Hi, we want a small suction-side pool cleaner on wheels for people with above-ground pools. They have a weak filter pump and no wish to vacuum by hand. It plugs onto the normal 38 mm (1 1/2 in) pool hose and runs on the pump's suction only, about 6 m³/h and 0.3 bar at the cleaner. We're a garden brand and have it made under contract, around 30,000 a year. It's our entry model, so cost matters a lot, and the contractor's people must be able to put it together without skilled fitting.

It should crawl at 6 m/min or more, go straight for at least 2 m, then turn by itself, and not always by the same amount, so it covers the floor and gets away from walls. The hose mustn't wind up as it turns. Sand, leaves and gravel up to 8 mm have to go through. If something does jam, the owner should reach the works without tools.

For the box, keep it within 280 mm wide, 200 mm long and 220 mm high without the hose, and under 1.5 kg dry. It has to sink by itself and settle close to level. People will haul it out by the hose full of water, so count on a 40 N pull there. It lives in chlorinated water and sun, and it mustn't scratch a vinyl liner.

---

## What the water can give

The only power is 6 m³/h at 0.3 bar. I send it through a 28 × 12 mm nozzle: 1.67 l/s over 336 mm² is 5 m/s, which costs 0.12 bar. An 8 mm high nozzle would need 7.4 m/s and 0.28 bar, nearly all there is, and would leave an 8 mm stone no room.

The jet pushes with 1.67 kg/s × 5 m/s = 8 N. The nozzle leans 30° forward and aims 19 mm ahead of the turbine shaft, so the standstill moment is 0.16 N m. I rate the turbine at 0.06 N m and 600 rpm. That is 3.8 W of the jet's 20 W, and leaves room for leakage.

Each turbine half has five vanes. The halves are staggered by 36°, so that one vane always faces the jet.

## Stones against efficiency

The channel is 12.8 mm clear of the vane tips, so what the nozzle admits can pass. Left open, it would also let water slip by. A soft TPU lip narrows it to about 5 mm at the vanes, and bends aside for a stone. A fixed lip at 5 mm would jam on the first 8 mm stone.

Two cross walls enclose the inlet and stop 9.5 mm above the floor. That is the tightest rigid opening on the way to the hose. Past the outlet only 5.8 mm is left outside the vane tips, and a stone carried round could jam there; a stop for it has to be worked out.

## From 600 rpm to a crawl

The wheels are 165 mm across, which fits the 200 mm length. The right-hand pinion of the turbine drives 10:18, then 14:16:21, to a front cross shaft. A 9-tooth pinion on each side drives a 104-tooth ring inside its wheel. The whole ratio is 1.8 × 1.5 × 11.6 = 31.2, so the wheels turn at 19 rpm and the rims run at 10 m/min.

The turbine sits on the wheel axis, and its 142 mm shaft also carries the steering cam. It can't go much further forward: in reverse the left cross shaft passes about 3 mm ahead of the chamber wall.

## Turning without electrics

| Choice | For | Against |
|---|---|---|
| Stop the left wheel | simple clutch | 5° of turn per degree of cam; pivots on the stopped wheel and doesn't back off a wall |
| Reverse the left wheel (chosen) | 12° of turn per degree of cam; backs off | second gear in the wheel, sliding pinion |

The wheel has a 75-tooth gear inside the ring. The pinion's centre must move from 59.4 to 52.5 mm off the axle, or by 6.9 mm. A yoke slides 6 mm, and the shaft swings about its ball end in the drive gear. The lever to the teeth is 141/123, which makes 6.9 mm.

Five 3:1 stages and one of 25:15 turn the cam once in 405 turbine turns, or 40 s. High lands of 120° and 130° hold the pinion in the ring for runs of about 2.3 and 2.4 m. Low lands of 10° and 15° let two springs push it into the inner gear. With the feet of the ramps I estimate 20° and 25° in mesh, and so turns of about 250° and 310°.

The springs give 20 N together in reverse. At the turbine's peak of 0.08 N m, with all torque in the left wheel, the pinion carries 0.216 N m / 5.6 mm = 38 N. Its separating force is 14 N, or 16 N at the yoke. The teeth stay in, but with only 4 N to spare before friction. At the 0.16 N m standstill moment it is 32 N, and a jammed wheel throws the pinion out: stronger springs or a lock for the yoke must be worked out before release.

Going forward, the ring pushes the pinion the same way as the springs, so the cam roller carries 37 + 16 = 53 N at that peak, and 69 N at standstill. On a ramp the cam then needs 53 N × 6 mm per 21° = 0.9 N m, which is 2.1 mN m at the turbine.

## Floor contact and sinking

On the floor, only rubber tyres and acetal rollers touch the liner. Four front rollers hang loosely round a thin rod and follow the floor. Four rear rollers turn on hubs and take the reaction of the drive. A 3.5 mm hump on each tyre lifts the cleaner off whatever it has caught on.

A foam float sits high on each side, a little ahead of the axle, to keep the cleaner upright and level as it sinks. The closed bays in the bottom have drains and vents, so that no air stays in them.

## Hauling it out and opening it

The hose turns on a swivel. A moulded flange under the neck takes the pull, so the snap ring on top doesn't. From there the load goes through the turbine cover and two ribs into the top cover. Two rear hooks hold that with about 14 N on the right and 3 N on the left, as the swivel is off-centre, and a front latch with about 23 N. The latch's hook catches by 1 mm, and lifting the cover draws it in tighter.

The owner springs the latch, tilts the cover, slides it forward off its hooks and pulls off the turbine cover.

## Pieces, materials and processes

At 30,000 a year moulds pay for nearly everything. Walls are about 2.4 mm with 0.7° of draft. Wheels, tyres, bushes and axles are the same on both sides, which saves four moulds.

| Pieces | Material | Process | What it asks of the shape |
|---|---|---|---|
| Chassis, bottom and turbine covers, keeper, wheels | ABS | injection moulding | side bores on slides; 3.5° where mould halves shut on each other |
| Top cover | ASA, for the sun | injection moulding | one slide for the rear hooks |
| Gears, cam, yoke, bushes, bearings, turbine, rollers, latch, swivel | acetal, runs wet without grease | injection moulding | gates off running faces |
| Drive shafts, wheel axles | PBT-GF30, for stiffness | injection moulding | cored from the ends |
| Swivel washer | HDPE | injection moulding | plain ring |
| Flap; tyres | TPU; EPDM | injection; rubber moulding | tyre strips off its core |
| Floats | closed-cell foam | moulding | flat underside |
| Turbine shaft, roller rods | stainless 316 | sawn and turned | plain shaft; a clip groove at each end of the rods |
| Roller pin; springs | stainless 316; 304 | cold heading; coiling | upset head; closed ends |

Bought: idler pins, layshaft, nine tapping screws, M5 wheel screws and flange nuts, E-clips and the leader hose. There are no cables.

## Order of assembly

1. Press in the drive bearing and lower in the turbine.
2. Lay the gears in their cradles, which hold them until pins and shafts are slid through. Five screws stand behind the open ends.
3. Fit yoke, springs, left shaft and keeper, then press in the right shaft and drop in the wheel nuts.
4. Add turbine cover with swivel, top cover with floats, latch and flap. The bottom cover closes the seats of latch and flap with two screws.
5. Fit rollers, rods and clips, then wheels and hose.

To open the bottom for service, a wheel, the roller rods and two screws have to come out.

## Check against the brief

| Target | Verdict |
|---|---|
| 280 × 200 × 220 mm | met: 246 wide, at most 172 long over the humps, about 190 to the spigot's top, 194 on a hump |
| Under 1.5 kg | about 1.3 kg estimated; to be weighed |
| 38 mm hose | met: spigot tapers from 38.9 to 37.7 mm |
| Hose doesn't wind up | free swivel; drag under pull to be tested |
| 6 m/min | 10 m/min at the rim; slip to be tested |
| 2 m straight, unlike turns | 2.3 and 2.4 m without slip; to be tested. A wall met head-on is still ahead after a 310° turn, so low lands that get it off walls and over the whole floor have to be worked out |
| 8 mm gravel | 9.5 mm at the tightest on the way through, but open at the 5.8 mm past the outlet; whether the front rollers climb over such a stone, and whether leaves and sand pass, is to be tested |
| Opens without tools | met for the turbine and the gears under the top cover; missed for yoke, wheels and bottom cover, which need a screwdriver or a hex key |
| Sinks, close to level | about 0.18 kg in water, estimated; to be tested |
| 40 N on the hose | not shown: stresses in latch, hooks and turbine cover have to be worked out; the 1 mm latch catch and the hose's grip on the taper are to be tested |
| Chlorine, sun, liner | soak test for the acetal and the 304 springs; sun test for the ABS chassis and wheels and the acetal latch; liner to be tested, also where a hub cap rubs along a wall |
| Assembly without skilled fitting | cradles hold the gears; to be tried on the line |
| Low cost | not costed; moulds, pieces and assembly need quotes |

Before release, the screws of wheels, keeper and bottom cover and the E-clips on the rods must give way to fasteners that come undone by hand, and the wheel axles, now pressed into taper seats, must pull out by hand too. The model doesn't have these changes yet: it still shows the screws, the E-clips and the pressed-in axles. The fasteners will cost more, and how they stay tight in running and keep off the liner and the turning wheels has to be worked out.

Weak spots that stay open:

- **Grip.** The gears could give 1.9 N m / 82.5 mm = 23 N at the rims before losses. The cleaner weighs only about 2 N in water, so the tyres slip long before that. Whether this grip can drag the hose has to be worked out, and the floats sized to suit.
- **Shifting.** The pinion runs tip on tip for a moment each time. Pointed teeth ease this but don't remove it; how fast the tips wear must be worked out.
- **No slip clutch.** At 405:1, a yoke blocked by grit can break a tooth. The keeper holds back most of the gravel, though sand still gets in round the shaft. A clutch would add pieces to an entry model, but the steering train needs one before release; it isn't in the model yet.
- **Turbine rating.** It rests on the sum above until a tank test.

design.py (build123d, millimetres) builds the pieces and their assembly, and ends with product, the parts list, where each made piece names the folder of its shop programs. Part 1 of 3:

FILE: design.py
"""Two-wheeled suction-side pool cleaner.

The pool pump draws water in underneath, past a turbine and out of the hose swivel. The turbine
drives both wheels from inside; a slow cam moves the left pinion from the wheel's outer ring to
its inner gear, which runs that wheel backward and turns the cleaner.

The latch faces -y and the left (steering) wheel is at +x. The housings have their origin on the
wheel axis, where cover and chassis meet. Round pieces are built along their own z.
"""

from functools import cache
from math import acos, cos, degrees, hypot, pi, radians, sin, tan

from build123d import *


# Mouldings
WALL = 2.4
RIB = 2.0
DRAFT = 0.7  # degrees
SHUT_OFF = 3.5  # degrees, where the mould's halves shut on each other
CORNER, TIGHT_CORNER = WALL / 2, WALL / 4  # inside corners: between walls; at ribs, or where a neighbour runs close
PLAY = 0.15  # a side, in bearings that run wet
MESH_PLAY = 0.12  # a side, in those that keep gears in mesh
GAP = 0.3  # between pieces that pass each other
GRIP = 0.03  # a side, in press fits; these only seat a piece, and a shoulder or its neighbour keeps it in
LEAD_IN = 0.5
GATE_POCKET_WIDE, GATE_POCKET_DEEP = 3, 0.6  # in running faces, so that the gate's stub clears the neighbour

# Tyres
TYRE_R = 82.5
TYRE_WIDTH = 26.5
TYRE_X = 90  # inner face
TYRE_EDGE = 4
TREADS = 30
GROOVE_WIDTH, GROOVE_DEPTH, GROOVE_RUN_OUT = 2.6, 1.5, 5.6
HUMP_HIGH, HUMP_HALF = 3.5, 5.5  # mm, degrees; one on each tyre
HUMP_AT = -45  # degrees up from the rear
LIP_R, LIP_THICK = 76.5, 2  # folded behind the rim
TYRE_STRETCH, TYRE_RIB_WIDE = 1.2, 7  # it bears on a rib under each groove, moulded 1.5 % under the rim
KEY_WIDE, KEY_DEEP, KEY_TOP = 3, 1.3, 12  # one at each rib of the rim

# Wheels: z runs outward from the tyre's inner face
RIM_R, RIM_TOP = 80, 24.2  # under the tyre
FACE_R = 71
HUB_FACE_R = 21.5
DOME = [(19, 31.3), (48, 29.2), (FACE_R, 26.3)]  # r, z of the spokes' tops
DISH = [(HUB_FACE_R + 0.5, 27), (25, 22.8), (31, 20.4), (40, 21.2), (50, 23.6), (60, 25.1), (FACE_R - 1, 25.6)]
SPOKE_PAIRS, SPOKE_AT = 5, 92
SPOKE_INNER = [(2.6, 17), (2.8, 35), (4.3, 46), (7.5, 57), (14, 72)]  # across, outward
SPOKE_OUTER = [(8, 17), (8.7, 33), (11.2, 45), (16.5, 55), (31, 67)]
SPOKE_FLARE, SPOKE_WALL, SPOKE_BLEND, SPOKE_EDGE = 1, 1.7, 2.3, 0.8
CAP_R, CAP_UNDER, CAP_TOP = 18, 29.4, 33
GEAR_END, HUB_END, HUB_FLOOR = 1, 7.3, 27.4
RIM_RIBS = TREADS // 2
TOOTH_RUN_OUT = 10  # degrees
AXLE_R, BUSH_R, BUSH_FLANGE_R = 6, 8.3, 12
WHEEL_SCREW_HEAD, WHEEL_SCREW_LONG, WHEEL_SCREW_THREAD = 3.5, 40, 16  # DIN 6912 M5, drawn up to 0.5 N m with a plastic-safe thread lock
WHEEL_SCREW_Z = CAP_TOP - WHEEL_SCREW_HEAD

# Body
BODY_HALF = 87
BODY_LONG = 77  # from the wheel axis to nose and tail
FLANGE_R = 77.5
NOSE_R = 30  # also the depth of the tub
SKIRT_Z, SKIRT_BLEND = -73, 3
RIM_ROUND, SEAM = 0.9, 0.5
BARREL = [(-BODY_LONG, 0), (-73.5, 14), (-63, 29), (-54, 37.5), (-38.5, 47.5), (-15, 56.5), (8, 59.5), (35, 54.5), (60, 37.5), (73, 17.5), (BODY_LONG, 0)]
FLARE = [(84.5, 1), (80, 0.9), (76, 0.67), (73, 0.37), (70.5, 0.12), (66, 0)]  # x, share of the rise to the flange
BAND_HALF = [17, 21.5, 28.5, 39, 50.5, 58, 61.5, 62.5]  # every 10 degrees up from the nose, then even
BAND_HIGH, BAND_SLOPE = 1.4, 2
VALLEY = [(0, -54.5), (14, -53.5), (32, -49), (44, -40.5), (49, -27), (50, -7)]  # x, y between the bands
COLLAR, HOLE = (-10.5, 32, 37.5), (-12.5, 26.3, 30)  # ovals: y of the middle, half width, half length
COLLAR_HIGH, COLLAR_BLEND = 4.2, 1.6
THUMB_R, THUMB_Y, THUMB_Z = 10, -61.5, 35
SCOOP_R, SCOOP_Y, SCOOP_Z = 24, 70, 32  # at the rear
TAB_X, TAB_WIDTH, TAB_Y, TAB_THICK = 55, 14, 73.6, 2.2  # at the rear
TAB_CATCH_Z, TAB_HOOK, TAB_PLAY = -7, 3.6, 0.5
LOCATOR_X, LOCATOR_DEEP = 45, 3
FLOAT_X, FLOAT_HALF, FLOAT_YS, FLOAT_Z = 61, 14, (-44, 20), 28
FLOAT_PEG_R, FLOAT_PEG_YS, FLOAT_PEG_Z = 1.8, (-28, 6), 36
VENT_D, VENT_PITCH, VENTS_IN_ROW = 5.3, 9.5, 5
VENT_X, VENT_ROWS = 30, (-66.5, -59.5, -52.5)

# Latch
LATCH_PROUD, LATCH_SUNK = 0.5, 2.3
LATCH_SWING = 23  # degrees below level at which its sides leave the cover
LATCH_SIDE = [(19, -14), (18.2, 10), (17.6, 31), (18.6, 39), (21.5, 45.5), (27, 52), (36, 59)]  # half width, height
LATCH_HORN, LATCH_SHOULDER, LATCH_TOP_Y = (21, -54.6), (27.3, -63.5), -59.3
LATCH_RIBS, LATCH_RIB_START, LATCH_RIB_PITCH, LATCH_RIB_HIGH = 19, 23.2, 3.4, 0.3
LATCH_DRAIN_D, LATCH_DRAIN_AT = 2.4, 18
LATCH_RIB_HALF, HORN_RIB, HORN_PIP_X, HORN_PIP_R = 24.3, (13.5, 22.5), 20.5, 1.5
LATCH_PIVOT = (-53, -27.8)
LATCH_HOOK_HALF, LATCH_HOOK_DEEP, CATCH_SLOPE = 4, 2.7, 49
CATCH_RAMP, CATCH_RAMP_DEEP = 28, 1.7  # degrees, mm
LATCH_BENDS_AT, LATCH_BEND = (-74.3, 10), 4  # where its tip springs out from, and how many degrees
TRUNNION_R, TRUNNION_END = 2, 23
LATCH_OPEN = 127

# Swivel: z runs up its own axis from the top of the neck
TURBINE_X = -16  # turbine and swivel stand right of the middle
SWIVEL_Y, SWIVEL_Z, SWIVEL_LEAN = -12.5, 61, 10
NECK_R = 25
SPIGOT_R, SPIGOT_TOP, SPIGOT_TAPER = 19.45, 44, 1  # for a 38 mm (1 1/2 in) pool hose: 38.9 at its root, 37.7 at its tip
JOURNAL_R, JOURNAL_LONG = 21, 6
WASHER_THICK, RETAINER_TOP, RETAINER_HIGH = 3, 10, 4.5
SEAT_R, SNAP_ROOM = SPIGOT_R - 0.3, 0.25  # the retainer snaps in under the spigot, with this room past the barb
CUFF = [(20.6, 22), (22.8, 34), (22.4, 34.6), (23.3, 35.4), (23.3, 42), (21.7, 45), (19.8, 46)]
HOSE_R, HOSE_PITCH, HOSE_RIBS = 21.5, 4.4, 3

# Rollers
ROLLER_R, ROLLER_WALL, ROLLER_LONG, ROLLER_PITCH = 19.5, 2.2, 41.7, 41.95
ROLLER_YS = (-31, 46)  # a row each side of the inlet, the rear one
ROLLER_HUB_LONG, ROD_EAR_R = 22, 6.5  # of the rear row
ROLLERS_IN_ROW = 4
ROD_ANGLE = 28  # up from the front of the bore: the front rollers trail their rod, and rise and sink with the floor
ROD_LONG = 177
CLIP_SEAT_X, CLIP_SEAT_R = 86.4, 7  # sunk in the side walls, so that the rods end clear of a tyre that rocks on its axle
CLIP_GROOVE_D, CLIP_GROOVE_WIDE, CLIP_THICK = 4, 0.75, 0.7  # DIN 6799 size 4

# Bottom cover
PAN = 2.2
PAN_FRONT, PAN_REAR = -49, 29
CHANNEL_R = 44.5
INLET, INLET_LEAN, INLET_ARM, INLET_MOUTH = (28, 12), 30, 19, -52.5  # 6 m3/h at 5 m/s: 8 N on that arm, or 0.16 N m
INLET_PARTING_Y, INLET_PARTING_Z = 5.5, -47.5  # where the two cores of the nozzle meet
PAN_SCREW_X = 53
PAN_DRAIN_D, PAN_DRAIN_X, PAN_DRAIN_Y = 5, 70, 12  # each bay floods and drains through its floor

# Turbine
TURBINE_R, TURBINE_HALF = 36, 26
TURBINE_NECK_R, TURBINE_END = 8, 43.2
VANES, VANE_THICK, VANE_R, DRUM_R = 5, 1.6, 32, 14
VANE = [(DRUM_R - 1, -6), (23, -11), (VANE_R + GAP, 0)]  # radius, degrees
LAP_R, LAP_LONG = 12.7, 4
CHAMBER_R, CHAMBER_FRONT, CHAMBER_HALF, CHAMBER_WALL = 37.5, -46.5, 27, 2.6
HOOD_R, TONGUE, TONGUE_DEEP = 41, 1.4, 3
FLAP_EAR, FLAP_HEEL = (-42.5, -27.8), (-38, -26)
FLAP_BLADE = [(-41.3, -23, 3), (-40.7, -10, 2.3), (-37.2, 3, 1.6)]  # y, z, thickness
FLAP_POCKETS, FLAP_POCKET = 4, (10, 2.8, 5)  # they core its foot
FLAP_OPEN = 17.5

# Gears: the pinions are shifted out and their mates to suit
MODULE, PRESSURE_ANGLE, BACKLASH, SHIFT = 1.25, 20, 0.3, 0.3
# Tooth forms: addendum and dedendum in modules, and the height of a pointed tip
STUB_FORM, TRAIN_FORM = (0.85, 1.15, 0), (1, 1.15, 0)
PINION_FORM, WHEEL_FORM, RING_SHIFT = (0.95, 1.7, 0), (1.15, 1.3, 0.25), 0.2  # deep for the yoke's play, pointed for shifting
TURBINE_TEETH, FIRST_TEETH, IDLER_TEETH, DRIVE_TEETH = 10, (18, 14), 16, 21
PINION_TEETH, RING_TEETH, REVERSE_TEETH = 9, 104, 75
STACK_TEETH, LAST_TEETH, CAM_TEETH = 30, 15, 25
DRIVE_Y = -MODULE * (RING_TEETH - PINION_TEETH) / 2
LAY_Y = -MODULE * (STACK_TEETH + TURBINE_TEETH) / 2
IDLER_Y = (-MODULE * (TURBINE_TEETH + FIRST_TEETH[0]) / 2, DRIVE_Y + MODULE * (IDLER_TEETH + DRIVE_TEETH) / 2)
TRAIN_X, TRAIN_WIDE, IDLER_LONG, FIRST_DISC = TURBINE_X - TURBINE_END, 5.8, 13, 6
STACK_X, STACK_PITCH, STACK_DISC, STACK_LONG = 22.4, 10.2, 4, 10
PIN_D, HUB_R, IDLER_PIN_D, IDLER_HUB_R = 5, 4.8, 4, 4
PIN_CHAMFER = 0.5
SHAFT_X, SHAFT_LONG, LAYSHAFT_X, LAYSHAFT_LONG, IDLER_PIN_LONG = -68, 142, 17, 40, 30
CRADLE_THICK, CRADLE_CLEAR = 1.6, 0.8

# Drive shafts
PINION_END, MESH_X = 104, 98
SHAFT_R, SHAFT_COLLAR_R, SHAFT_BORE_R = 4.8, 9, 2
HEX_FLATS, HEX_LONG, DRIVE_HUB_R = 7.5, 8, 7
BALL_X, BALL_FLATS, BALL_HALF, BALL_BORE_R = -43, 8.2, 4.5, 1.6
RIBBED_R, RIBBED_BAYS = 4.6, 6
BARREL_R = 7.5
JOURNAL_X, LEFT_COLLAR_XS = 75, (83.6, 86.3)

# Steering
CAM_X, CAM_GEAR_LONG, CAM_WIDE, CAM_R = 47.8, 15.8, 6, 26
CAM_LIFT = 6
CAM_DIPS, CAM_RAMP = ((-5, 10), (170, 15)), 21  # degrees: middle and length of each low land
YOKE_HEAD_R, YOKE_HIGH, YOKE_WALL = 12, 19.4, 2.3
YOKE_SHOULDER, YOKE_TAIL = 14.4, 31.5  # behind the shaft
YOKE_BEARING_X, YOKE_BEARING_R, YOKE_BEARING_HALF, YOKE_PIVOT_R = 80.4, 7, 3, 1.5
FOLLOWER_R, FOLLOWER_PIN_D, FOLLOWER_PIN_HEAD, FOLLOWER_PIN_LONG = 5, 3, 6, 16  # the head is wider than the layshaft's bore, which it faces in reverse
FOLLOWER_GATE_R = 3.3  # its gate lies in a pocket, on the side of the pin's head
SPRING_Z, SPRING_D, SPRING_WIRE, SPRING_COILS, SPRING_FITTED, SPRING_FREE = 15.8, 6.6, 0.8, 13, 15, 28  # 10 N each in reverse
KEEPER_R, KEEPER_END_Y, KEEPER_RAIL_X, KEEPER_SCREWS = 29, -11.3, 71, [(-49, 25), (-20, -24.5)]

# Inside the chassis
DECK_X, DECK_Y = 59.6, 12
SIDE_BOX_X = 70
HOUSING_END_Y = -29
LAY_BOSS_X = 53
CROSS_RIB_Y, TAIL_RIB_X, RIB_TOP = 42, 44, -3
AXLE_BOSS_R, SOCKET_X = 10, 88.5
NUT_X, NUT_LONG, NUT_FLATS, NUT_FLANGE_R, NUT_FLANGE = 85.5, 5, 8, 5.9, 1  # DIN 6923 M5
SCREW_D, SCREW_LONG, PILOT_R, BOSS_R = 2.9, 9.5, 1.15, 3.2
STOP_SCREW_Z = 8.3
AIR_VENTS = [(3, 75, 7), (5, -70, sum(IDLER_Y) / 2)]  # diameter, x, y: in the roof of the pocket over each bay of the bottom cover

FLOOR_Z = -NOSE_R
IDLER_PIN_X = TRAIN_X + IDLER_LONG - IDLER_PIN_LONG
STOP = SCREW_D / 2 + PLAY  # a screw stands behind each open end of shaft, layshaft and idler pins
STOP_SCREWS = [*[(IDLER_PIN_X - STOP, y) for y in IDLER_Y], (LAYSHAFT_X + LAYSHAFT_LONG + STOP, LAY_Y), (SHAFT_X + SHAFT_LONG + STOP, 0), (SHAFT_X - STOP, 0)]
ROLLER_Z = ROLLER_R - TYRE_R
ROD_OFFSET = ROLLER_R - ROLLER_WALL - PIN_D / 2 - 0.1
RODS = [(ROLLER_YS[0] - ROD_OFFSET * cos(radians(ROD_ANGLE)), ROLLER_Z + ROD_OFFSET * sin(radians(ROD_ANGLE))), (ROLLER_YS[1], ROLLER_Z)]
ROLLER_XS = [(k - (ROLLERS_IN_ROW - 1) / 2) * ROLLER_PITCH for k in range(ROLLERS_IN_ROW)]
ROD_GROOVE = ROD_LONG / 2 - CLIP_SEAT_X - 0.1 - CLIP_GROOVE_WIDE  # from each end
BORE_R = PIN_D / 2 + 0.1
BARB_Z = RETAINER_TOP + SNAP_ROOM
PIN_BOSS_R = PIN_D / 2 + WALL
LAY_END = STACK_X - 0.2
LAY_POSTS = [(TURBINE_X + CHAMBER_HALF + CHAMBER_WALL + GAP, LAY_END - GAP), (LAY_BOSS_X, DECK_X + WALL - GAP)]
FOLLOWER_Y = -CAM_R - FOLLOWER_R
YOKE_X = CAM_X + CAM_GEAR_LONG + CAM_WIDE / 2  # cam, roller and springs lie in this one plane
YOKE_ENDS = (DECK_X + WALL + PLAY - YOKE_X, BODY_HALF - PLAY - YOKE_X)
YOKE_WEB = CAM_WIDE / 2 + 0.2
SPRING_SEAT_Y = DRIVE_Y + YOKE_SHOULDER - SPRING_FITTED
SWIVEL = Plane((TURBINE_X, SWIVEL_Y, SWIVEL_Z), x_dir=(1, 0, 0), z_dir=(0, -sin(radians(SWIVEL_LEAN)), cos(radians(SWIVEL_LEAN))))
NOZZLE = Plane((TURBINE_X, 0, 0), x_dir=(1, 0, 0), z_dir=(0, -sin(radians(INLET_LEAN)), cos(radians(INLET_LEAN))))
CATCH = Plane((0, *BARREL[2]), x_dir=(1, 0, 0), z_dir=(0, -sin(radians(CATCH_SLOPE)), cos(radians(CATCH_SLOPE))))
SIDES = (1, -1)


# Shapes that many pieces use


def lean(length, draft=DRAFT):
    """What a drafted face gives way over that length."""
    return abs(length) * tan(radians(draft))


def polar(r, angle):
    return r * cos(radians(angle)), r * sin(radians(angle))


def about(middle, half):
    return middle - half, middle + half


def handed(side, *values):
    return tuple(side * v for v in values)


def block(xs, ys, zs, draft=DRAFT):
    """A box that is true to size at zs[0] and narrows toward zs[1]; a negative draft widens it."""
    (x0, x1), (y0, y1), high = sorted(xs), sorted(ys), zs[1] - zs[0]
    give, up = lean(high, draft), 1 if high > 0 else -1
    base = Plane((x0, y1 if up > 0 else y0, zs[0]), x_dir=(1, 0, 0), z_dir=(0, -up, 0))
    return Solid.make_wedge(x1 - x0, abs(high), y1 - y0, give, give, x1 - x0 - give, y1 - y0 - give, base)


def peg(r, start, end, draft=DRAFT):
    """A round of radius r at start that narrows toward end."""
    way = Vector(end) - Vector(start)
    base = Plane(start, z_dir=way)
    if not draft:
        return Solid.make_cylinder(r, way.length, base)
    return Solid.make_cone(r, r - lean(way.length, draft), way.length, base)


def rod(r, xs, y=0, z=0, draft=0):
    return peg(r, (xs[0], y, z), (xs[1], y, z), draft)


def post(r, zs, x=0, y=0, draft=DRAFT):
    return peg(r, (x, y, zs[0]), (x, y, zs[1]), draft)


def outline(*points):
    return Face(Wire.make_polygon(points))


def turned(*points):
    """An outline in r, z, turned about z."""
    return Solid.revolve(Plane.XZ * outline(*points), 360, Axis.Z)


def across(section, xs):
    """A section in y, z, drawn along x."""
    return Solid.extrude(Plane.YZ.offset(xs[0]) * section.face(), (xs[1] - xs[0], 0, 0))


def drafted_across(section, xs, top=60):
    """The same, its end faces true to size at z = 0 and leaning in upward."""
    x0, x1 = sorted(xs)
    ends = block((x0 - lean(top), x1 + lean(top)), (-99, 99), (-top, top))
    return across(section, (x0 - 2, x1 + 2)) & ends


def tapered(lower, upper):
    """A ruled solid between two like outlines."""
    return Solid.make_loft([lower.face().outer_wire(), upper.face().outer_wire()], ruled=True)


def corners(part, way=-1, longer=0):
    """The sharp inside (-1) or outside (1) edges of a solid."""
    sides = {}
    for face in part.faces():
        for edge in face.edges():
            if edge.length > longer:
                sides.setdefault(edge, []).append((face.normal_at(edge @ 0.5), edge % 0.5))
    return ShapeList(edge for edge, ((normal, along), *other) in sides.items() if other and way * normal.cross(other[0][0]).dot(along) > 0.5)


def pocket(room, mouth, r=CORNER):
    """A room with its corners rounded. It is open at the face that lies furthest toward mouth."""
    with BuildPart() as rounded:
        add(room)
        rim = rounded.faces().sort_by(Axis((0, 0, 0), mouth))[-1].edges()
        fillet([edge for edge in corners(rounded.part, 1) if edge not in rim], r)
    return rounded.part


def gear_outline(teeth, shift=0, form=STUB_FORM, grow=0, ring=False):
    """Involute teeth, the first on +x, grown all round by grow; with ring, the room inside a toothed ring."""
    angle = radians(PRESSURE_ANGLE)
    pitch = MODULE * teeth / 2
    base = pitch * cos(angle)
    addendum, dedendum, point = form
    above, below = (dedendum, addendum) if ring else (addendum, dedendum)
    tip, root = pitch + MODULE * (shift + above) + grow, pitch + MODULE * (shift - below) + grow
    thick = MODULE * (pi / 2 + 2 * shift * tan(angle)) + (1 if ring else -1) * BACKLASH / 2 + 2 * grow / cos(angle)
    below_base = pitch + MODULE * (shift - below) < base - GAP
    foot = base if below_base else root

    def flank(r, tooth, side):
        roll = acos(min(base / r, 1))
        half = thick / (2 * pitch) + tan(angle) - angle - tan(roll) + roll
        turn = 2 * pi * tooth / teeth + side * half
        return Vector(r * cos(turn), r * sin(turn))

    def land(start, end, rise):
        middle = (start + end) / 2
        apex = middle + middle.normalized() * rise
        return [Edge.make_line(start, apex), Edge.make_line(apex, end)] if rise else [Edge.make_line(start, end)]

    edges = []
    for k in range(teeth):
        for side in (-1, 1):
            points = [flank(r, k, side) for r in (foot, (foot + tip) / 2, tip)][::-side]
            edges.append(Edge.make_line(points[0], points[2]) if ring else Edge.make_three_point_arc(*points))
            if below_base:
                edges.append(Edge.make_line(*[flank(root, k, side), flank(foot, k, side)][::-side]))
        edges += land(flank(tip, k, -1), flank(tip, k, 1), 0 if ring else point)
        edges += land(flank(root, k, 1), flank(root, k + 1, -1), -point if ring else 0)
    return Face(Wire(edges))


def drafted_gear(teeth, shift, zs, true_at, form=STUB_FORM, ring=False):
    """Teeth that are true to size at true_at and smaller toward zs[1]."""
    way = 1 if zs[1] > zs[0] else -1
    ends = [Pos(0, 0, z) * gear_outline(teeth, shift, form, way * (true_at - z) * lean(1), ring) for z in zs]
    return tapered(*ends)


def gear_bore(long, waist, r=BORE_R):
    """Two core pins meet at its narrowest, where the gear is loaded; each end has a lead-in."""
    near, far = r + lean(waist), r + lean(long - waist)
    return turned((0, 0), (near + LEAD_IN, 0), (near, LEAD_IN), (r, waist), (far, long - LEAD_IN), (far + LEAD_IN, long), (0, long))


def funnel(r, mouth, way, deep=LEAD_IN):
    """The lead-in of a bore of radius r that runs from mouth along way."""
    return peg(r + deep, mouth, Vector(mouth) + Vector(way) * (deep + GAP), 45)


def root_radius(teeth, shift=0, form=STUB_FORM):
    return MODULE * (teeth / 2 + shift - form[1])


def tip_radius(teeth, shift=0, form=STUB_FORM):
    return MODULE * (teeth / 2 + shift + form[0])


# Wheels


@cache
def make_tyre():
    """Ribs and keys have their moulded sizes; the rim stretches the tyre over them."""
    bore = RIM_R - TYRE_STRETCH
    groove_r, (near, far) = TYRE_R - GROOVE_DEPTH + GROOVE_WIDTH / 2, about(TYRE_WIDTH / 2, TYRE_WIDTH / 2 + GROOVE_DEPTH)
    with BuildPart() as groove:
        with BuildLine(Plane.XZ):
            FilletPolyline((LIP_R, near), (groove_r, near), (groove_r, far), (LIP_R, far), radius=GROOVE_RUN_OUT)
        with BuildSketch(Plane.YZ.offset(LIP_R)):
            with Locations((0, near)):
                Circle(GROOVE_WIDTH / 2)
        sweep()
    with BuildPart() as tyre:
        with BuildSketch(Plane.XZ) as section:
            Polygon(
                (LIP_R, 0), (TYRE_R, 0), (TYRE_R, TYRE_WIDTH), (FACE_R, TYRE_WIDTH), (FACE_R, RIM_TOP),
                (RIM_R, RIM_TOP), (RIM_R - lean(RIM_TOP - LIP_THICK), LIP_THICK), (LIP_R, LIP_THICK), align=None,
            )
            fillet(section.vertices().group_by(Axis.X)[-1], TYRE_EDGE)
        revolve(axis=Axis.Z)
        with BuildSketch(Plane.XY.offset(LIP_THICK)):
            with PolarLocations(bore, TREADS):
                foot, crest = TYRE_RIB_WIDE / 2, KEY_WIDE / 2 + GAP
                Polygon((0, crest), (0, -crest), (TYRE_STRETCH, -foot), (TYRE_STRETCH, foot), align=None)
        extrude(amount=RIM_TOP - LIP_THICK)
        with PolarLocations(bore, RIM_RIBS):
            add(block((-KEY_DEEP, GAP), about(0, KEY_WIDE / 2), (KEY_TOP, LIP_THICK / 2), -DRAFT))
        with PolarLocations(0, TREADS - 1, 360 / TREADS, 360 - 360 / TREADS):
            add(groove.part, mode=Mode.SUBTRACT)
        # The hump lifts the cleaner off whatever it is stuck on.
        with BuildSketch(Plane.XY.offset(TYRE_EDGE / 2)) as hump:
            foot, crest = TYRE_R - RIB, TYRE_R + HUMP_HIGH
            Polygon(polar(foot, -HUMP_HALF - 3), polar(crest, -HUMP_HALF), polar(crest, HUMP_HALF), polar(foot, HUMP_HALF + 3), align=None)
            fillet(hump.vertices().group_by(Axis.X)[-1], TYRE_EDGE + 1)
        extrude(amount=TYRE_WIDTH - TYRE_EDGE)
    return tyre.part


def spoke_star(grow):
    """The curved spokes, in pairs, blended into the ring round the hub cap."""
    hub_r = HUB_FACE_R + LEAD_IN + grow
    with BuildSketch() as pair:
        with BuildLine():
            inner = Spline([(u - grow, v) for u, v in SPOKE_INNER])
            outer = Spline([(u + grow, v) for u, v in SPOKE_OUTER])
            Line(inner @ 0, outer @ 0)
            Line(inner @ 1, outer @ 1)
        make_face()
        mirror(about=Plane.YZ)
    with BuildSketch() as star:
        Circle(hub_r)
        with PolarLocations(0, SPOKE_PAIRS, SPOKE_AT - 90):
            add(pair.sketch)
        fillet([v for v in star.vertices() if abs(Vector(v).length - hub_r) < 0.01], SPOKE_BLEND - grow)
    return star.sketch


def spokes(inset, within):
    """They are wider toward the dish."""
    ends = [Pos(0, 0, z) * spoke_star(grow) for z, grow in ((DISH[2][1] - 2 * WALL, SPOKE_FLARE - inset), (CAP_TOP, -inset - GAP / 2))]
    return tapered(*ends) & within


def dome(sunk, inner_r, outer_r):
    """All under the spokes' tops, between two radii."""
    with BuildPart() as solid:
        with BuildSketch(Plane.XZ):
            with BuildLine():
                top = ThreePointArc([(r, z - sunk) for r, z in DOME])
                Polyline(top @ 1, (FACE_R, GEAR_END), (DOME[0][0], GEAR_END), top @ 0)
            make_face()
            Polygon((inner_r, 0), (outer_r, 0), (outer_r - GAP, CAP_TOP), (inner_r, CAP_TOP), align=None, mode=Mode.INTERSECT)
        revolve(axis=Axis.Z)
    return solid.part


@cache
def make_wheel():
    hub_r = BUSH_R + RIB + GAP
    rim_inside = RIM_R - WALL
    ring_r = MODULE * (RING_TEETH / 2 + RING_SHIFT + WHEEL_FORM[1]) + RIB + 0.25
    reverse_r = root_radius(REVERSE_TEETH, -SHIFT, WHEEL_FORM) - RIB
    mesh_z, top = MESH_X - TYRE_X, CAP_UNDER
    back = [(r - (1.5 if r < DISH[2][0] else 0), z - WALL + 0.2) for r, z in DISH[:-1]]
    with BuildPart() as room:  # the hollow back, with the reversing gear in it
        with BuildSketch(Plane.XZ) as section:
            with BuildLine():
                web = Spline(back)
                Polyline(web @ 1, (ring_r - 1, back[-1][1]), (ring_r - 1, 0), (hub_r - lean(HUB_FLOOR), 0), (hub_r, back[0][1]), web @ 0)
            make_face()
            bore = reverse_r + 0.02
            Polygon((bore, 0), (bore + 1, 0), (bore + 1, top), (bore - lean(top), top), align=None, mode=Mode.SUBTRACT)
            fillet([v for v in section.vertices() if v.Y > HUB_END and (v.X < hub_r + GAP or reverse_r - 1 < v.X < bore)], CORNER)
        revolve(axis=Axis.Z)
        gusset = Solid.extrude(Plane.XZ.offset(-RIB) * outline((BUSH_R, HUB_END + 1), (DISH[2][0], DISH[2][1] - 1), (DISH[2][0], top), (BUSH_R, top)), (0, -2 * RIB, 0))
        with PolarLocations(0, SPOKE_PAIRS, SPOKE_AT + 180 / SPOKE_PAIRS):
            add(gusset & block((0, FACE_R), about(0, RIB / 2), (top, 0)), mode=Mode.SUBTRACT)
        fillet([edge for edge in corners(room.part, 1) if edge.center().Z > HUB_END + 3 and edge.geom_type != GeomType.CIRCLE], TIGHT_CORNER)
        add(spokes(SPOKE_WALL, dome(WALL - 0.2, HUB_FACE_R + GAP, DISH[-2][0] - 1)))
        # Beyond the pinion the tooth gaps run out on a cone, which keeps the core's blades short.
        run_out = post(reverse_r + RIB - GAP, (PINION_END - TYRE_X - 1, top), draft=-TOOTH_RUN_OUT)
        reverse = Rot(0, 0, 180) * drafted_gear(REVERSE_TEETH, -SHIFT, (top, -GAP), mesh_z, WHEEL_FORM) + run_out
        add(reverse - post(reverse_r, (-GAP, top + 1)), mode=Mode.SUBTRACT)
    with BuildPart() as rim_room:  # between the toothed ring and the rim
        roof = RIM_TOP - WALL
        add(turned((ring_r, 0), (rim_inside, 0), (rim_inside - lean(RIM_TOP) - GAP, roof), (ring_r + lean(roof), roof)))
        with PolarLocations(0, RIM_RIBS, HUMP_AT):
            add(block((ring_r - 1, RIM_R), about(0, RIB / 2), (top, LIP_THICK + 1)), mode=Mode.SUBTRACT)
        fillet([edge for edge in corners(rim_room.part, 1) if edge.center().Z > HUB_END], CORNER)
    ring = post(ring_r - GAP, (GEAR_END, back[-1][1] + GAP), draft=0) - drafted_gear(RING_TEETH, RING_SHIFT, (0, top), mesh_z, WHEEL_FORM, ring=True)
    with BuildPart() as star:
        add(spokes(0, dome(0, DOME[0][0], FACE_R - GAP / 2)))
        crown = star.faces().sort_by(Axis.Z)[-1].outer_wire()
        fillet([edge for edge in crown.edges() if hypot((edge @ 0.5).X, (edge @ 0.5).Y) < FACE_R - 1], SPOKE_EDGE)
        add(post(HUB_FACE_R - 1, (0, CAP_TOP), draft=0), mode=Mode.SUBTRACT)
    with BuildPart() as wheel:
        with BuildSketch(Plane.XZ) as section:
            with BuildLine():
                dish = Spline(DISH)
                Polyline(
                    dish @ 1, (DISH[-1][0] + GAP, DOME[2][1]), (FACE_R - lean(WALL), DOME[2][1]), (FACE_R, RIM_TOP), (RIM_R, RIM_TOP),
                    (RIM_R - lean(RIM_TOP - LIP_THICK), LIP_THICK), (ring_r + 1, LIP_THICK), (ring_r + 1, GEAR_END), (hub_r + 1, GEAR_END), (hub_r + 1, HUB_END),
                    (BUSH_R - lean(HUB_FLOOR - HUB_END), HUB_END), (BUSH_R, HUB_FLOOR), (CAP_R + GAP, HUB_FLOOR), (CAP_R + 1.5 * GAP, DOME[0][1] + 0.2),
                    (HUB_FACE_R + 0.1, DOME[0][1] + 0.1), dish @ 0,
                )
            make_face()
            fillet(section.vertices().sort_by_distance((CAP_R, HUB_FLOOR))[0], CORNER)
        revolve(axis=Axis.Z)
        with PolarLocations(RIM_R, RIM_RIBS, HUMP_AT):
            add(block((-KEY_DEEP - 0.05, 1), about(0, KEY_WIDE / 2 + 0.05), (KEY_TOP + GAP, LIP_THICK / 2), -DRAFT), mode=Mode.SUBTRACT)
        add(star.part)
        fillet([edge for edge in corners(wheel.part) if HUB_FACE_R + GAP < hypot((edge @ 0.5).X, (edge @ 0.5).Y) < FACE_R - 2], TIGHT_CORNER)
        add([room.part, rim_room.part], mode=Mode.SUBTRACT)
        add(ring)
    return wheel.part


def axle_radius(z):
    return AXLE_R - lean(CAP_UNDER - z)


@cache
def make_wheel_bush():
    """Its end takes the wheel's inward thrust, and its flange the outward.."""
    end, top = HUB_END, CAP_UNDER - GAP
    with BuildPart() as bush:
        add(turned(
            (axle_radius(end) + MESH_PLAY, end), (BUSH_R + GRIP - lean(HUB_FLOOR - end), end), (BUSH_R + GRIP, HUB_FLOOR),
            (BUSH_FLANGE_R, HUB_FLOOR), (BUSH_FLANGE_R, top), (axle_radius(top) + MESH_PLAY, top),
        ))
        chamfer(bush.edges().group_by(Axis.Z)[0], 0.3)
    return bush.part


@cache
def make_wheel_axle():
    """Its flange is the hub cap; the screw draws its end into a taper seat of the chassis."""
    end, seat_r, bore_r = SOCKET_X - TYRE_X, 4.45, 2.7
    with BuildPart() as axle:
        with BuildSketch(Plane.XZ):
            with BuildLine():
                cap = ThreePointArc((CAP_R - 0.1, DOME[0][1] + GAP), (12, CAP_TOP - 0.6), (seat_r + 0.1, CAP_TOP))
                Polyline(
                    cap @ 1, (seat_r, WHEEL_SCREW_Z), (bore_r, WHEEL_SCREW_Z), (bore_r + lean(WHEEL_SCREW_Z - end), end),
                    (axle_radius(end), end), (AXLE_R, CAP_UNDER), (CAP_R, CAP_UNDER), cap @ 0,
                )
            make_face()
        revolve(axis=Axis.Z)
        chamfer(axle.edges().group_by(Axis.Z)[0], 0.4)
    return axle.part


# Chassis


def tub(inset, top=0):
    """The section of the chassis, from nose to tail."""
    with BuildSketch() as section:
        SlotOverall(2 * (BODY_LONG - inset), 2 * (NOSE_R - inset))
        split(bisect_by=Plane.XZ, keep=Keep.TOP)
        if top:
            Rectangle(2 * (BODY_LONG - inset), top, align=(Align.CENTER, Align.MIN))
    return section.sketch


def chamber_block(grow, zs, draft, rear):
    return block(about(TURBINE_X, CHAMBER_HALF + grow), (CHAMBER_FRONT - grow, rear), zs, draft)


def arch(y, r, foot=FLOOR_Z + 1, draft=DRAFT):
    """A round top on drafted flanks."""
    with BuildSketch() as section:
        with BuildLine():
            top = ThreePointArc((y + r, 0), (y, r), (y - r, 0))
            Polyline(top @ 1, (y - r - lean(foot, draft), foot), (y + r + lean(foot, draft), foot), top @ 0)
        make_face()
    return section.sketch


def yoke_room(grow):
    """The section of the steering housing: an arch for the yoke's head and a box for its shoulders."""
    head, high = YOKE_HEAD_R + GAP + grow, YOKE_HIGH + GAP + grow
    seat, nose = SPRING_SEAT_Y - grow, NOSE_R - WALL + grow
    ledge, rear = -WALL + grow, grow - DECK_Y
    with BuildSketch() as section:
        with BuildLine():
            crown = RadiusArc((seat, head), (DRIVE_Y - head, ledge), -head - GAP)
            chin = RadiusArc((NOSE_R - BODY_LONG - nose + 0.1, ledge), (NOSE_R - BODY_LONG - (nose**2 - high**2) ** 0.5, -high), -nose)
            Polyline(chin @ 1, (seat - RIB + 2 * grow, -high), (seat - RIB + 2 * grow, -head), (seat, -head), (seat, -high), (rear, -high), (rear, high), (seat, high), crown @ 0)
            Line(crown @ 1, chin @ 0)
        make_face()
        fillet([section.vertices().sort_by_distance(tip)[0] for tip in (crown @ 0, crown @ 1, (seat, -head), (seat - RIB + 2 * grow, -head))], PLAY)
    return section.sketch


def under_shelf(grow):
    with BuildSketch() as section:
        add(tub(WALL - grow))
        add(outline((-BODY_LONG, FLOOR_Z), (HOUSING_END_Y - WALL + grow, FLOOR_Z), (HOUSING_END_Y - WALL + grow, -YOKE_HIGH - 3 + grow), (-BODY_LONG, -YOKE_HIGH - 3 + grow)), mode=Mode.INTERSECT)
    return section.sketch


def under_barrel(grow):
    with BuildSketch() as section:
        add(tub(WALL - grow))
        rear, top = DRIVE_Y + BARREL_R + grow, -WALL + grow
        add(outline((-BODY_LONG, FLOOR_Z), (rear, FLOOR_Z), (rear, top - 3 * WALL), (DRIVE_Y, top - 3 * WALL), (DRIVE_Y, top), (-BODY_LONG, top)), mode=Mode.INTERSECT)
        with Locations((DRIVE_Y, 0)):
            Circle(BARREL_R + WALL - grow, mode=Mode.SUBTRACT)
    return section.sketch


@cache
def side_cores(side):
    """The pockets and bores that open toward one wheel."""
    face, back, mouth = side * (BODY_HALF + 1), side * (DECK_X + WALL), HUB_END - GAP
    boss, seat_r = side * (TYRE_X + mouth), axle_radius(mouth) - GRIP
    cores = [
        rod(seat_r, (boss, side * SOCKET_X), draft=DRAFT),
        funnel(seat_r, (boss, 0, 0), (-side, 0, 0)),
        rod(2.75, (boss, side * (NUT_X - NUT_LONG / 2))),
        rod(PIN_D / 2 + 0.05, (boss, side * (SIDE_BOX_X if side > 0 else DECK_X) - side / 4)),
        *[rod(PIN_D / 2 + 0.05, (face, face - side * 5), *at) for at in RODS],
        *[across(Pos(0, z) * arch(y, CLIP_SEAT_R, -2 * CLIP_SEAT_R), (side * CLIP_SEAT_X, face)) for y, z in RODS],
    ]
    for room in (yoke_room, under_shelf) if side > 0 else (under_barrel,):
        core = Solid.extrude_taper(room(lean(face - back)).face(), (0, 0, abs(face - back)), DRAFT)
        core = pocket(Plane.YZ.offset(-BODY_HALF - 1) * core, (-1, 0, 0), TIGHT_CORNER)
        cores.append(core.mirror(Plane.YZ) if side > 0 else core)
    if side > 0:
        slot = Pos(DRIVE_Y + CAM_LIFT / 2, 0) * Face(Wire.make_ellipse(SHAFT_R + 1 + CAM_LIFT / 2, SHAFT_R + 1.5))
        cores.append(across(slot, (back + 1, DECK_X - 0.5)))
        cores.append(rod(PIN_D / 2 + 0.05, (back + 1, LAYSHAFT_X - PLAY), LAY_Y))
        cores += [rod(PILOT_R, (face, BODY_HALF - SCREW_LONG + 1), *at) for at in KEEPER_SCREWS]
    else:
        cores.append(rod(BARREL_R, (back, face), DRIVE_Y, draft=-DRAFT))
        cores.append(rod(SHAFT_R + GAP, (back - 1, 0.25 - DECK_X), DRIVE_Y))
        cores += [rod(IDLER_PIN_D / 2 + 0.05, (face, 0.25 - DECK_X), y) for y in IDLER_Y]
    return cores


def cradles():
    """Each gear rests on these ribs until its pin is in, and then runs clear of them.."""
    seats = [
        (TRAIN_X + IDLER_LONG - FIRST_DISC + 1, IDLER_Y[0], tip_radius(FIRST_TEETH[0], -SHIFT, TRAIN_FORM)),
        (TRAIN_X + TRAIN_WIDE - 2, IDLER_Y[1], tip_radius(IDLER_TEETH, 0, TRAIN_FORM)),
        (TRAIN_X + TRAIN_WIDE - 2, DRIVE_Y, tip_radius(DRIVE_TEETH, 0, TRAIN_FORM)),
        (BALL_X + 3.5, DRIVE_Y, DRIVE_HUB_R),
        *[(x, 0, tip_radius(CAM_TEETH, -SHIFT)) for x in (CAM_X + 1.5, CAM_X + CAM_GEAR_LONG - 2.5)],
        (CAM_X + 1.5, LAY_Y, tip_radius(LAST_TEETH, SHIFT)),
    ]
    for k in range(5):
        x, rows = STACK_X + STACK_DISC - 1.1 + k * STACK_PITCH / 2, (LAY_Y, 0)[:: -1 if k % 2 else 1]
        seats.append((x, rows[0], tip_radius(STACK_TEETH, -SHIFT)))
        if k:
            seats.append((x, rows[1], tip_radius(TURBINE_TEETH, SHIFT)))
    ribs = []
    for x, y, r in seats:
        half, deep = polar(r + CRADLE_CLEAR, 55)
        ribs.append(block(about(x, CRADLE_THICK / 2), about(y, half + 1), (-deep, FLOOR_Z + 1), -DRAFT) - rod(r + CRADLE_CLEAR, about(x, WALL), y))
    return ribs


def skirt_root(face):
    """The round in the corner between the tub's underside and a side wall."""
    with BuildPart() as root:
        add(across(tub(0.02), (face - SKIRT_BLEND, face + 1)))
        add(block((face + 0.02, face + RIB), (-90, 90), (0, FLOOR_Z - RIB), DRAFT / 1.3))
        fillet(corners(root.part), CORNER)
    return root.part


@cache
def side_wall():
    """The wall at +x: a rounded rim, an ear for the rear rod, and a blend into the nose."""
    face = BODY_HALF - WALL - 0.6
    with BuildSketch() as skirt:
        Circle(BODY_LONG - 0.1)
        Rectangle(2 * FLANGE_R + 2, -SKIRT_Z, align=(Align.CENTER, Align.MAX), mode=Mode.INTERSECT)
    rim = across(skirt.sketch, (0, BODY_HALF))
    with BuildPart() as wall:
        add(rim - block((-1, face), (-90, 90), (0, SKIRT_Z - 1), -DRAFT / 1.3))
        fillet([edge for edge in wall.edges() if edge.length > BODY_LONG / 2 and edge.center().Z < -1], RIM_ROUND)
        ear = Pos(*RODS[1]) * Rot(0, 0, 180) * arch(0, ROD_EAR_R, -2 * ROD_EAR_R - 2)
        add(across(ear, (face, BODY_HALF)) - block((-1, face), (-90, 90), (0, SKIRT_Z - 1), -DRAFT / 1.3))
        with BuildSketch(Plane.XY, mode=Mode.PRIVATE) as blend:
            with Locations((face + GAP - SKIRT_BLEND, -BODY_LONG - SKIRT_BLEND)):
                Rectangle(SKIRT_BLEND + 1, SKIRT_BLEND + 1, align=Align.MIN)
                Circle(SKIRT_BLEND + 0.05, mode=Mode.SUBTRACT)
        nose = Axis((0, NOSE_R - BODY_LONG, 0), (1, 0, 0))
        add(Solid.revolve(blend.face(), 84, nose) & rod(BODY_LONG - RIM_ROUND, (0, BODY_HALF)))
        add(skirt_root(face) & rod(BODY_LONG - 2 * RIM_ROUND, (0, BODY_HALF)))
        add(across(tub(1, 1), (0, BODY_HALF - 1.5)), mode=Mode.SUBTRACT)
    return wall.part


def seams():
    """A fine groove marks the joint with the top cover."""
    return [block(about(0, BODY_HALF + 1), handed(side, BODY_LONG - SEAM, BODY_LONG + 1), (-SEAM, 1), -DRAFT) for side in SIDES]


def vent_pins():
    pins = []
    for row, y in enumerate(VENT_ROWS):
        inside = GAP + PLAY - ((NOSE_R - WALL) ** 2 - (y - VENT_D / 2 + BODY_LONG - NOSE_R) ** 2) ** 0.5
        mouth = -((NOSE_R**2 - (y + BODY_LONG - NOSE_R) ** 2) ** 0.5)
        for x in [VENT_X + VENT_PITCH * (k + row % 2 / 2) for k in range(VENTS_IN_ROW)]:
            top = inside + (CORNER - PLAY if x < DECK_X else 0)  # through the rounds at the foot of ribs and walls
            pins += [post(VENT_D / 2 - lean(top - mouth, SHUT_OFF), (top, FLOOR_Z - 1), side * x, y, -SHUT_OFF) for side in SIDES]
    return pins


def tab_windows():
    return [block(about(side * TAB_X, TAB_WIDTH / 2 + 2 * GAP), (TAB_Y - 3, BODY_LONG + 2), (TAB_CATCH_Z, FLOOR_Z - 1), -SHUT_OFF) for side in SIDES]


def trunnion_notches():
    """Seats for flap and latch that are open downward; the bottom cover closes them."""
    seats = (FLAP_EAR, about(TURBINE_X, CHAMBER_HALF + TONGUE)), (LATCH_PIVOT, about(0, TRUNNION_END + GAP))
    return [across(Pos(0, z) * arch(y, TRUNNION_R + PLAY, -4, SHUT_OFF), xs) for (y, z), xs in seats]


def latch_window():
    return block(about(0, LATCH_SIDE[0][0] + 0.1), about(LATCH_PIVOT[0] - 1, 3.8), (LATCH_PIVOT[1] + 6.5, FLOOR_Z - 1), -SHUT_OFF)


def basin():
    """The tub, with the walls, ribs and posts that stand on its floor. Its inside is."""
    foot = FLOOR_Z + 1
    with BuildPart() as body:
        # Turbine chamber, right deck, left deck and steering housing
        add(chamber_block(CHAMBER_WALL, (0, foot), -DRAFT, CROSS_RIB_Y + RIB / 2))
        add(block((1 - BODY_HALF, -DECK_X), (-BODY_LONG, DECK_Y), (0, foot), -DRAFT))
        add(block((SIDE_BOX_X, BODY_HALF - 1), about(0, DECK_Y), (0, foot), -DRAFT))
        add(block((DECK_X, BODY_HALF - 1), (-BODY_LONG, HOUSING_END_Y), (0, foot), -DRAFT))
        # Ribs of the tail
        add(block(about(0, BODY_HALF), (CROSS_RIB_Y + GAP, CROSS_RIB_Y + RIB), (RIB_TOP, foot), -DRAFT))
        add([block(about(x, RIB / 2 - 0.1), (CROSS_RIB_Y + 1, BODY_LONG), (RIB_TOP, foot), -DRAFT) for x in (-TAIL_RIB_X, 0, TAIL_RIB_X)])
        add([block(handed(side, SIDE_BOX_X, SIDE_BOX_X + RIB - GAP), (DECK_Y - 1, BODY_LONG), (0, foot), -DRAFT) for side in SIDES])
        # Posts of the layshaft
        add([block(xs, about(LAY_Y, PIN_BOSS_R), (0, foot), -DRAFT) for xs in ((TURBINE_X + CHAMBER_HALF, LAY_POSTS[0][1]), LAY_POSTS[1])])
        add(across(tub(1, 1), about(0, BODY_HALF - 1)), mode=Mode.INTERSECT)
        hollow = across(tub(WALL, 1), about(0, BODY_HALF)) & block(about(0, BODY_HALF - WALL), (-90, 90), (1, FLOOR_Z))
        add(across(tub(0), about(0, BODY_HALF - 1)) - hollow)
        fillet([edge for edge in corners(body.part) if edge.center().Z < RIB_TOP - GAP], CORNER)
        ribs = cradles() + [post(BOSS_R, (foot, FLOOR_Z + SCREW_LONG + 1), side * PAN_SCREW_X) for side in SIDES]
        add([rib & across(tub(1), about(0, BODY_HALF)) for rib in ribs])
        fillet([edge for edge in corners(body.part) if edge.center().Z < RIB_TOP - GAP], TIGHT_CORNER)
    return body.part

@cache
def make_chassis():
    inside, foot = BODY_HALF - WALL, FLOOR_Z + 1
    housing, nut_back = YOKE_HIGH + GAP + WALL, NUT_X - NUT_LONG - 1.5
    nut_boxes = [
        block(handed(side, x, BODY_HALF + 1), about(0, half), (-half - 0.5, NUT_FLANGE_R + 1))
        for x, half in ((nut_back - RIB, NUT_FLATS / 2 + WALL), (NUT_X - 2 * NUT_FLANGE - RIB, NUT_FLANGE_R + RIB)) for side in SIDES
    ]
    with BuildSketch() as right_deck:  # with the barrel of the drive bearing and the bosses of shaft and pins
        add([arch(DRIVE_Y, BARREL_R + WALL, -1), *[arch(y, PIN_BOSS_R, -1) for y in (0, *IDLER_Y)]])
        add(outline((WALL - BODY_LONG, -1), (DECK_Y - 1, -1), (DECK_Y - 1, 0), (WALL - BODY_LONG, 0)))
        fillet(right_deck.vertices().filter_by_position(Axis.Y, -GAP, GAP).sort_by(Axis.X)[1:-1], CORNER)
    with BuildSketch() as steering_housing:
        front, give = SPRING_SEAT_Y - WALL - GAP, lean(housing)
        add(arch(DRIVE_Y, YOKE_HEAD_R + GAP + WALL - 0.1, -1))
        add(outline((front, 0), (HOUSING_END_Y, 0), (HOUSING_END_Y - give, housing), (front + give, housing)))
        fillet(steering_housing.vertices().filter_by_position(Axis.Y, 1, housing - 1), CORNER)
    with BuildPart() as fittings:
        add([drafted_across(right_deck.sketch, (-BODY_HALF - 1, -DECK_X)), drafted_across(steering_housing.sketch, (DECK_X, BODY_HALF + 1))])
        add(drafted_across(arch(0, PIN_BOSS_R, -1), (SIDE_BOX_X, nut_back)))
        add([drafted_across(arch(LAY_Y, PIN_BOSS_R, -1), xs) for xs in LAY_POSTS])
        # Screw bosses
        add([post(BOSS_R, (1, STOP_SCREW_Z), *at) for at in STOP_SCREWS])
        keeper_bosses = (BODY_HALF - SCREW_LONG - 1, BODY_HALF + 1)
        add([drafted_across(Pos(0, z) * arch(y, BOSS_R, -BOSS_R - 1), keeper_bosses) for y, z in KEEPER_SCREWS])
        add(nut_boxes)
        # Seats of the latch's trunnions
        add([block(handed(side, LATCH_SIDE[0][0], TRUNNION_END + WALL), about(LATCH_PIVOT[0], TRUNNION_R + WALL), (foot, LATCH_PIVOT[1] + 4.6)) for side in SIDES])
        add(across(tub(1, 40), about(0, BODY_HALF)), mode=Mode.INTERSECT)
    with BuildPart() as under:  # cored from below
        down, below = (0, 0, -1), FLOOR_Z - RIB
        add(pocket(block((1 - inside, -DECK_X - WALL), (DRIVE_Y + BARREL_R + WALL + GAP, DECK_Y - WALL), (-WALL, below), -DRAFT / 1.3), down))
        add(pocket(block((SIDE_BOX_X + WALL, inside - 1), about(0, DECK_Y - WALL), (-WALL, below), -DRAFT / 1.3), down))
        add([rod(PIN_BOSS_R, (-BODY_HALF, -DECK_X), y) for y in (0, *IDLER_Y)] + [rod(PIN_BOSS_R, (SIDE_BOX_X, BODY_HALF))], mode=Mode.SUBTRACT)
        for box in [solid.bounding_box() for solid in nut_boxes]:
            add(block((box.min.X, box.max.X), (box.min.Y, box.max.Y), (0, box.min.Z)), mode=Mode.SUBTRACT)
        for xs in ((LAY_BOSS_X + WALL, DECK_X), (LAY_END - 8, LAY_END - WALL)):
            add(pocket(block(xs, about(LAY_Y, PIN_D / 2), (-PIN_BOSS_R, below), -DRAFT), down))
        behind = block(about(TURBINE_X, CHAMBER_HALF - 0.5), (CHAMBER_R - 10, CROSS_RIB_Y - GAP), (-TONGUE_DEEP - WALL, below), -DRAFT)
        add(pocket(behind - rod(CHAMBER_R + PAN, about(TURBINE_X, 40)), down, TIGHT_CORNER))
    latch_half = LATCH_SIDE[2][0] + 2 * GAP
    with BuildPart() as chassis:
        add(basin())
        add([side_wall(), side_wall().mirror(Plane.YZ)])
        # The latch lies sunk in the nose.
        add(across(tub(1) - tub(LATCH_SUNK + PAN), about(0, 30)) & block(about(0, latch_half + PAN), (-90, LATCH_PIVOT[0] + 1), (0, FLOOR_Z), -1.5))
        add(across(tub(-1, 1) - tub(LATCH_SUNK, 1), about(0, 30)) & block(about(0, latch_half), (-90, LATCH_PIVOT[0]), (1, FLOOR_Z - 1), -2), mode=Mode.SUBTRACT)
        add(fittings.part)
        add([rod(AXLE_BOSS_R, handed(side, NUT_X + GAP, TYRE_X + HUB_END - GAP), draft=DRAFT) for side in SIDES])
        fillet([edge for edge in chassis.edges(Select.NEW).filter_by(GeomType.CIRCLE) if edge.center().Z < -1], CORNER)
        add(under.part, mode=Mode.SUBTRACT)
        # The chamber is open below, and rebated for the turbine cover.
        with BuildSketch() as passage:
            Circle(CHAMBER_R)
            add(outline((0, -40), (0, 2), (CHAMBER_FRONT, 2), (CHAMBER_FRONT + lean(42), -40)))
        chamber = across(passage.sketch, about(TURBINE_X, 40)) & chamber_block(0, (1, FLOOR_Z - 1), DRAFT, 50)
        chamber = chamber.fillet(TIGHT_CORNER, [edge for edge in corners(chamber, 1) if FLOOR_Z < edge.center().Z < 0.9])
        rebate = chamber_block(TONGUE, (-TONGUE_DEEP, 1), -DRAFT, CHAMBER_R + WALL)
        add([chamber, rebate, rod(TURBINE_NECK_R + GAP, about(TURBINE_X, CHAMBER_HALF + CHAMBER_WALL + 1))], mode=Mode.SUBTRACT)
        add([*trunnion_notches(), latch_window(), *vent_pins(), *tab_windows(), *seams()], mode=Mode.SUBTRACT)
        # Pockets of the wheel nuts, and pilot holes
        holes = [post(PILOT_R, (1, STOP_SCREW_Z), *at, 0) for at in STOP_SCREWS]
        for side in SIDES:
            holes += [
                block(handed(side, nut_back, NUT_X - 1), about(0, NUT_FLATS / 2 + 0.05), (-4.8, AXLE_BOSS_R), -DRAFT),
                block(handed(side, NUT_X - 2 * NUT_FLANGE, NUT_X - lean(NUT_FLANGE_R)), about(0, NUT_FLANGE_R + 0.1), (-NUT_FLANGE_R - 0.1, AXLE_BOSS_R), -DRAFT),
                post(PILOT_R, (FLOOR_Z - 1, FLOOR_Z + SCREW_LONG - 1), side * PAN_SCREW_X, draft=0),
            ]
        add(holes, mode=Mode.SUBTRACT)
        # The air of the bottom cover's bays leaves here.
        add([post(d / 2, (GAP, -2 * WALL), x, y, -SHUT_OFF) for d, x, y in AIR_VENTS], mode=Mode.SUBTRACT)
        add(side_cores(1) + side_cores(-1), mode=Mode.SUBTRACT)
    return chassis.part


def inlet(way):
    """The front (-1) or rear (1) half of the nozzle's bore. It aims the water at the vanes ahead of the shaft."""
    wide, narrow = INLET
    bore = NOZZLE * block(about(0, wide), about(-INLET_ARM, narrow / 2), (INLET_MOUTH - 1, -VANE_R), 0)
    zs = (FLOOR_Z, 2 * FLOOR_Z)[::way]
    half = Pos(0, INLET_PARTING_Y, INLET_PARTING_Z) * Rot(-SHUT_OFF, 0, 0) * block(about(TURBINE_X, wide), (0, way * wide), about(0, wide), 0)
    return bore & block(about(TURBINE_X, wide / 2), about(INLET_PARTING_Y, wide), zs, -DRAFT) & half


def pan_troughs():
    """The floor of the turbine chamber, and a bay on each side of it."""
    half, rear = BODY_HALF - WALL - 2 * GAP - PAN, ROLLER_YS[1] - ROLLER_R - GAP - WALL
    bays = [
        ((-half, TURBINE_X - CHAMBER_HALF - PAN + GAP), rear),
        (about(TURBINE_X, CHAMBER_HALF - GAP), INLET_PARTING_Y + 0.2),
        ((TURBINE_X + CHAMBER_HALF + PAN - GAP, half), rear),
    ]
    with BuildSketch() as section:
        Circle(CHANNEL_R)
        Rectangle(CHANNEL_R, CHANNEL_R, align=(Align.MIN, Align.MAX))
    zs = (FLAP_HEEL[1] + 1, -CHANNEL_R - 1)
    troughs = [across(section.sketch, about(0, BODY_HALF)) & block(xs, (-CHANNEL_R, end), zs) for xs, end in bays]
    troughs.append(rod(CHAMBER_R, about(0, BODY_HALF)) & block(bays[1][0], (-CHAMBER_R, CHAMBER_R), zs))
    return [pocket(trough, (0, 0, 1)) for trough in troughs]


def pan_window():
    """It cores the rear of the chamber's floor from behind."""
    rearward = Plane((TURBINE_X, 0, 0), x_dir=(1, 0, 0), z_dir=(0, 1, 0))
    window = rearward * block(about(0, CHAMBER_HALF - 2 * GAP), (PAN + GAP - FLOOR_Z, CHANNEL_R - GAP), (INLET_PARTING_Y + WALL, 2 * PAN_REAR), -DRAFT)
    spout = NOZZLE * block(about(0, INLET[0] / 2 + PAN), (-CHANNEL_R, INLET[1] / 2 + PAN - INLET_ARM), (2 * INLET_MOUTH, 0), 0)
    window -= rod(CHAMBER_R + PAN, about(TURBINE_X, 40))
    return pocket(window, (0, 1, 0), TIGHT_CORNER) - spout


@cache
def make_bottom_cover():
    """Two cross walls with the inlet nozzle between them."""
    under, belly_r, half = FLOOR_Z - PAN, CHANNEL_R + PAN, BODY_HALF - WALL - 2 * GAP
    front, rear = ROLLER_YS[0] + ROLLER_R + GAP, ROLLER_YS[1] - ROLLER_R - GAP
    lower, upper = about(-INLET_ARM, INLET[1] / 2)
    with BuildSketch() as section:
        with BuildLine():
            belly = RadiusArc((-((belly_r**2 - under**2) ** 0.5), under), (0, -belly_r), -belly_r)
            Polyline(belly @ 1, (rear - 1, -belly_r), (rear - 1, under), (PAN_REAR, under), (PAN_REAR, FLOOR_Z), (PAN_FRONT, FLOOR_Z), (PAN_FRONT, under), belly @ 0)
        make_face()
    root, chin, lip = [Vector(p).rotate(Axis.Z, INLET_LEAN) for p in ((lower - PAN, 1 - CHAMBER_R), (lower - PAN, INLET_MOUTH), (upper + 1, INLET_MOUTH))]
    spout = outline(root, chin, lip, (lip.X + 0.1, root.Y))
    with BuildPart() as cover:
        add(across(section.sketch, about(0, half + 1)))
        add([block(about(0, half + 1), (front, front + WALL), (2 - CHANNEL_R, SKIRT_Z)), block(about(0, half + 1), (rear - WALL - GAP, rear + 0.1), (FLOOR_Z, SKIRT_Z))])
        fillet(corners(cover.part, longer=half), CORNER)
        add(block(about(0, half), (-60, 60), (FLOOR_Z, SKIRT_Z - 1)), mode=Mode.INTERSECT)
        # Its ends clear the rounds at the chassis's side walls.
        chamfer(cover.faces().sort_by(Axis.Z)[-1].edges().filter_by(Axis.Y), PAN / 2 - 0.1)
        add(across(spout, about(TURBINE_X, INLET[0])) & block(about(TURBINE_X, INLET[0] / 2 + WALL + GAP), (-60, 60), (-CHANNEL_R, SKIRT_Z)))
        fillet([edge for edge in corners(cover.part) if edge in cover.edges(Select.NEW)], CORNER)
        # This ridge holds the flap's foot against the chamber's front wall.
        add(block(about(TURBINE_X, CHAMBER_HALF - 0.7), (FLAP_HEEL[0], -VANE_R), (FLOOR_Z, FLAP_HEEL[1])))
        add([*pan_troughs(), inlet(-1), inlet(1), pan_window()], mode=Mode.SUBTRACT)
        for side in SIDES:
            x = side * PAN_SCREW_X
            add(post(BOSS_R + 0.5 + RIB, (-CHANNEL_R - 1, FLOOR_Z), x))
            fillet(cover.edges(Select.NEW), TIGHT_CORNER)
            add([post(BOSS_R + 0.5, (-belly_r - 1, under), x), post(SCREW_D / 2 + 0.2, (under - 1, FLOOR_Z + 1), x, draft=0)], mode=Mode.SUBTRACT)
            add(post(PAN_DRAIN_D / 2, (GAP - CHANNEL_R, -belly_r - 1), side * PAN_DRAIN_X, PAN_DRAIN_Y, -SHUT_OFF), mode=Mode.SUBTRACT)
            # An ear closes each seat of the latch.
            tip = LATCH_PIVOT[0] - TRUNNION_R
            add(across(outline((tip, FLOOR_Z), (tip, FLOOR_Z - PAN / 2), (PAN_FRONT + 1, under), (PAN_FRONT + 1, FLOOR_Z)), handed(side, LATCH_SIDE[0][0] + 0.5, TRUNNION_END + 2 * RIB)))
    return cover.part


# Top cover and latch


@cache
def barrel_line():
    return Edge.make_spline(BARREL, tangents=[Vector(0.03, 1), Vector(0.03, -1)], scale=False)


def barrel_points(lift, count=24):
    line = barrel_line()
    return [line @ (k / count) + (line % (k / count)).rotate(Axis.Z, 90) * lift for k in range(count + 1)]


def barrel(lift, half=BODY_HALF + 5):
    """All under the cover's barrel, lifted by lift."""
    points = barrel_points(lift)
    with BuildSketch() as section:
        with BuildLine():
            top = Spline(points)
            Polyline(top @ 1, (points[-1].X, -3), (points[0].X, -3), top @ 0)
        make_face()
    return across(section.sketch, about(0, half))
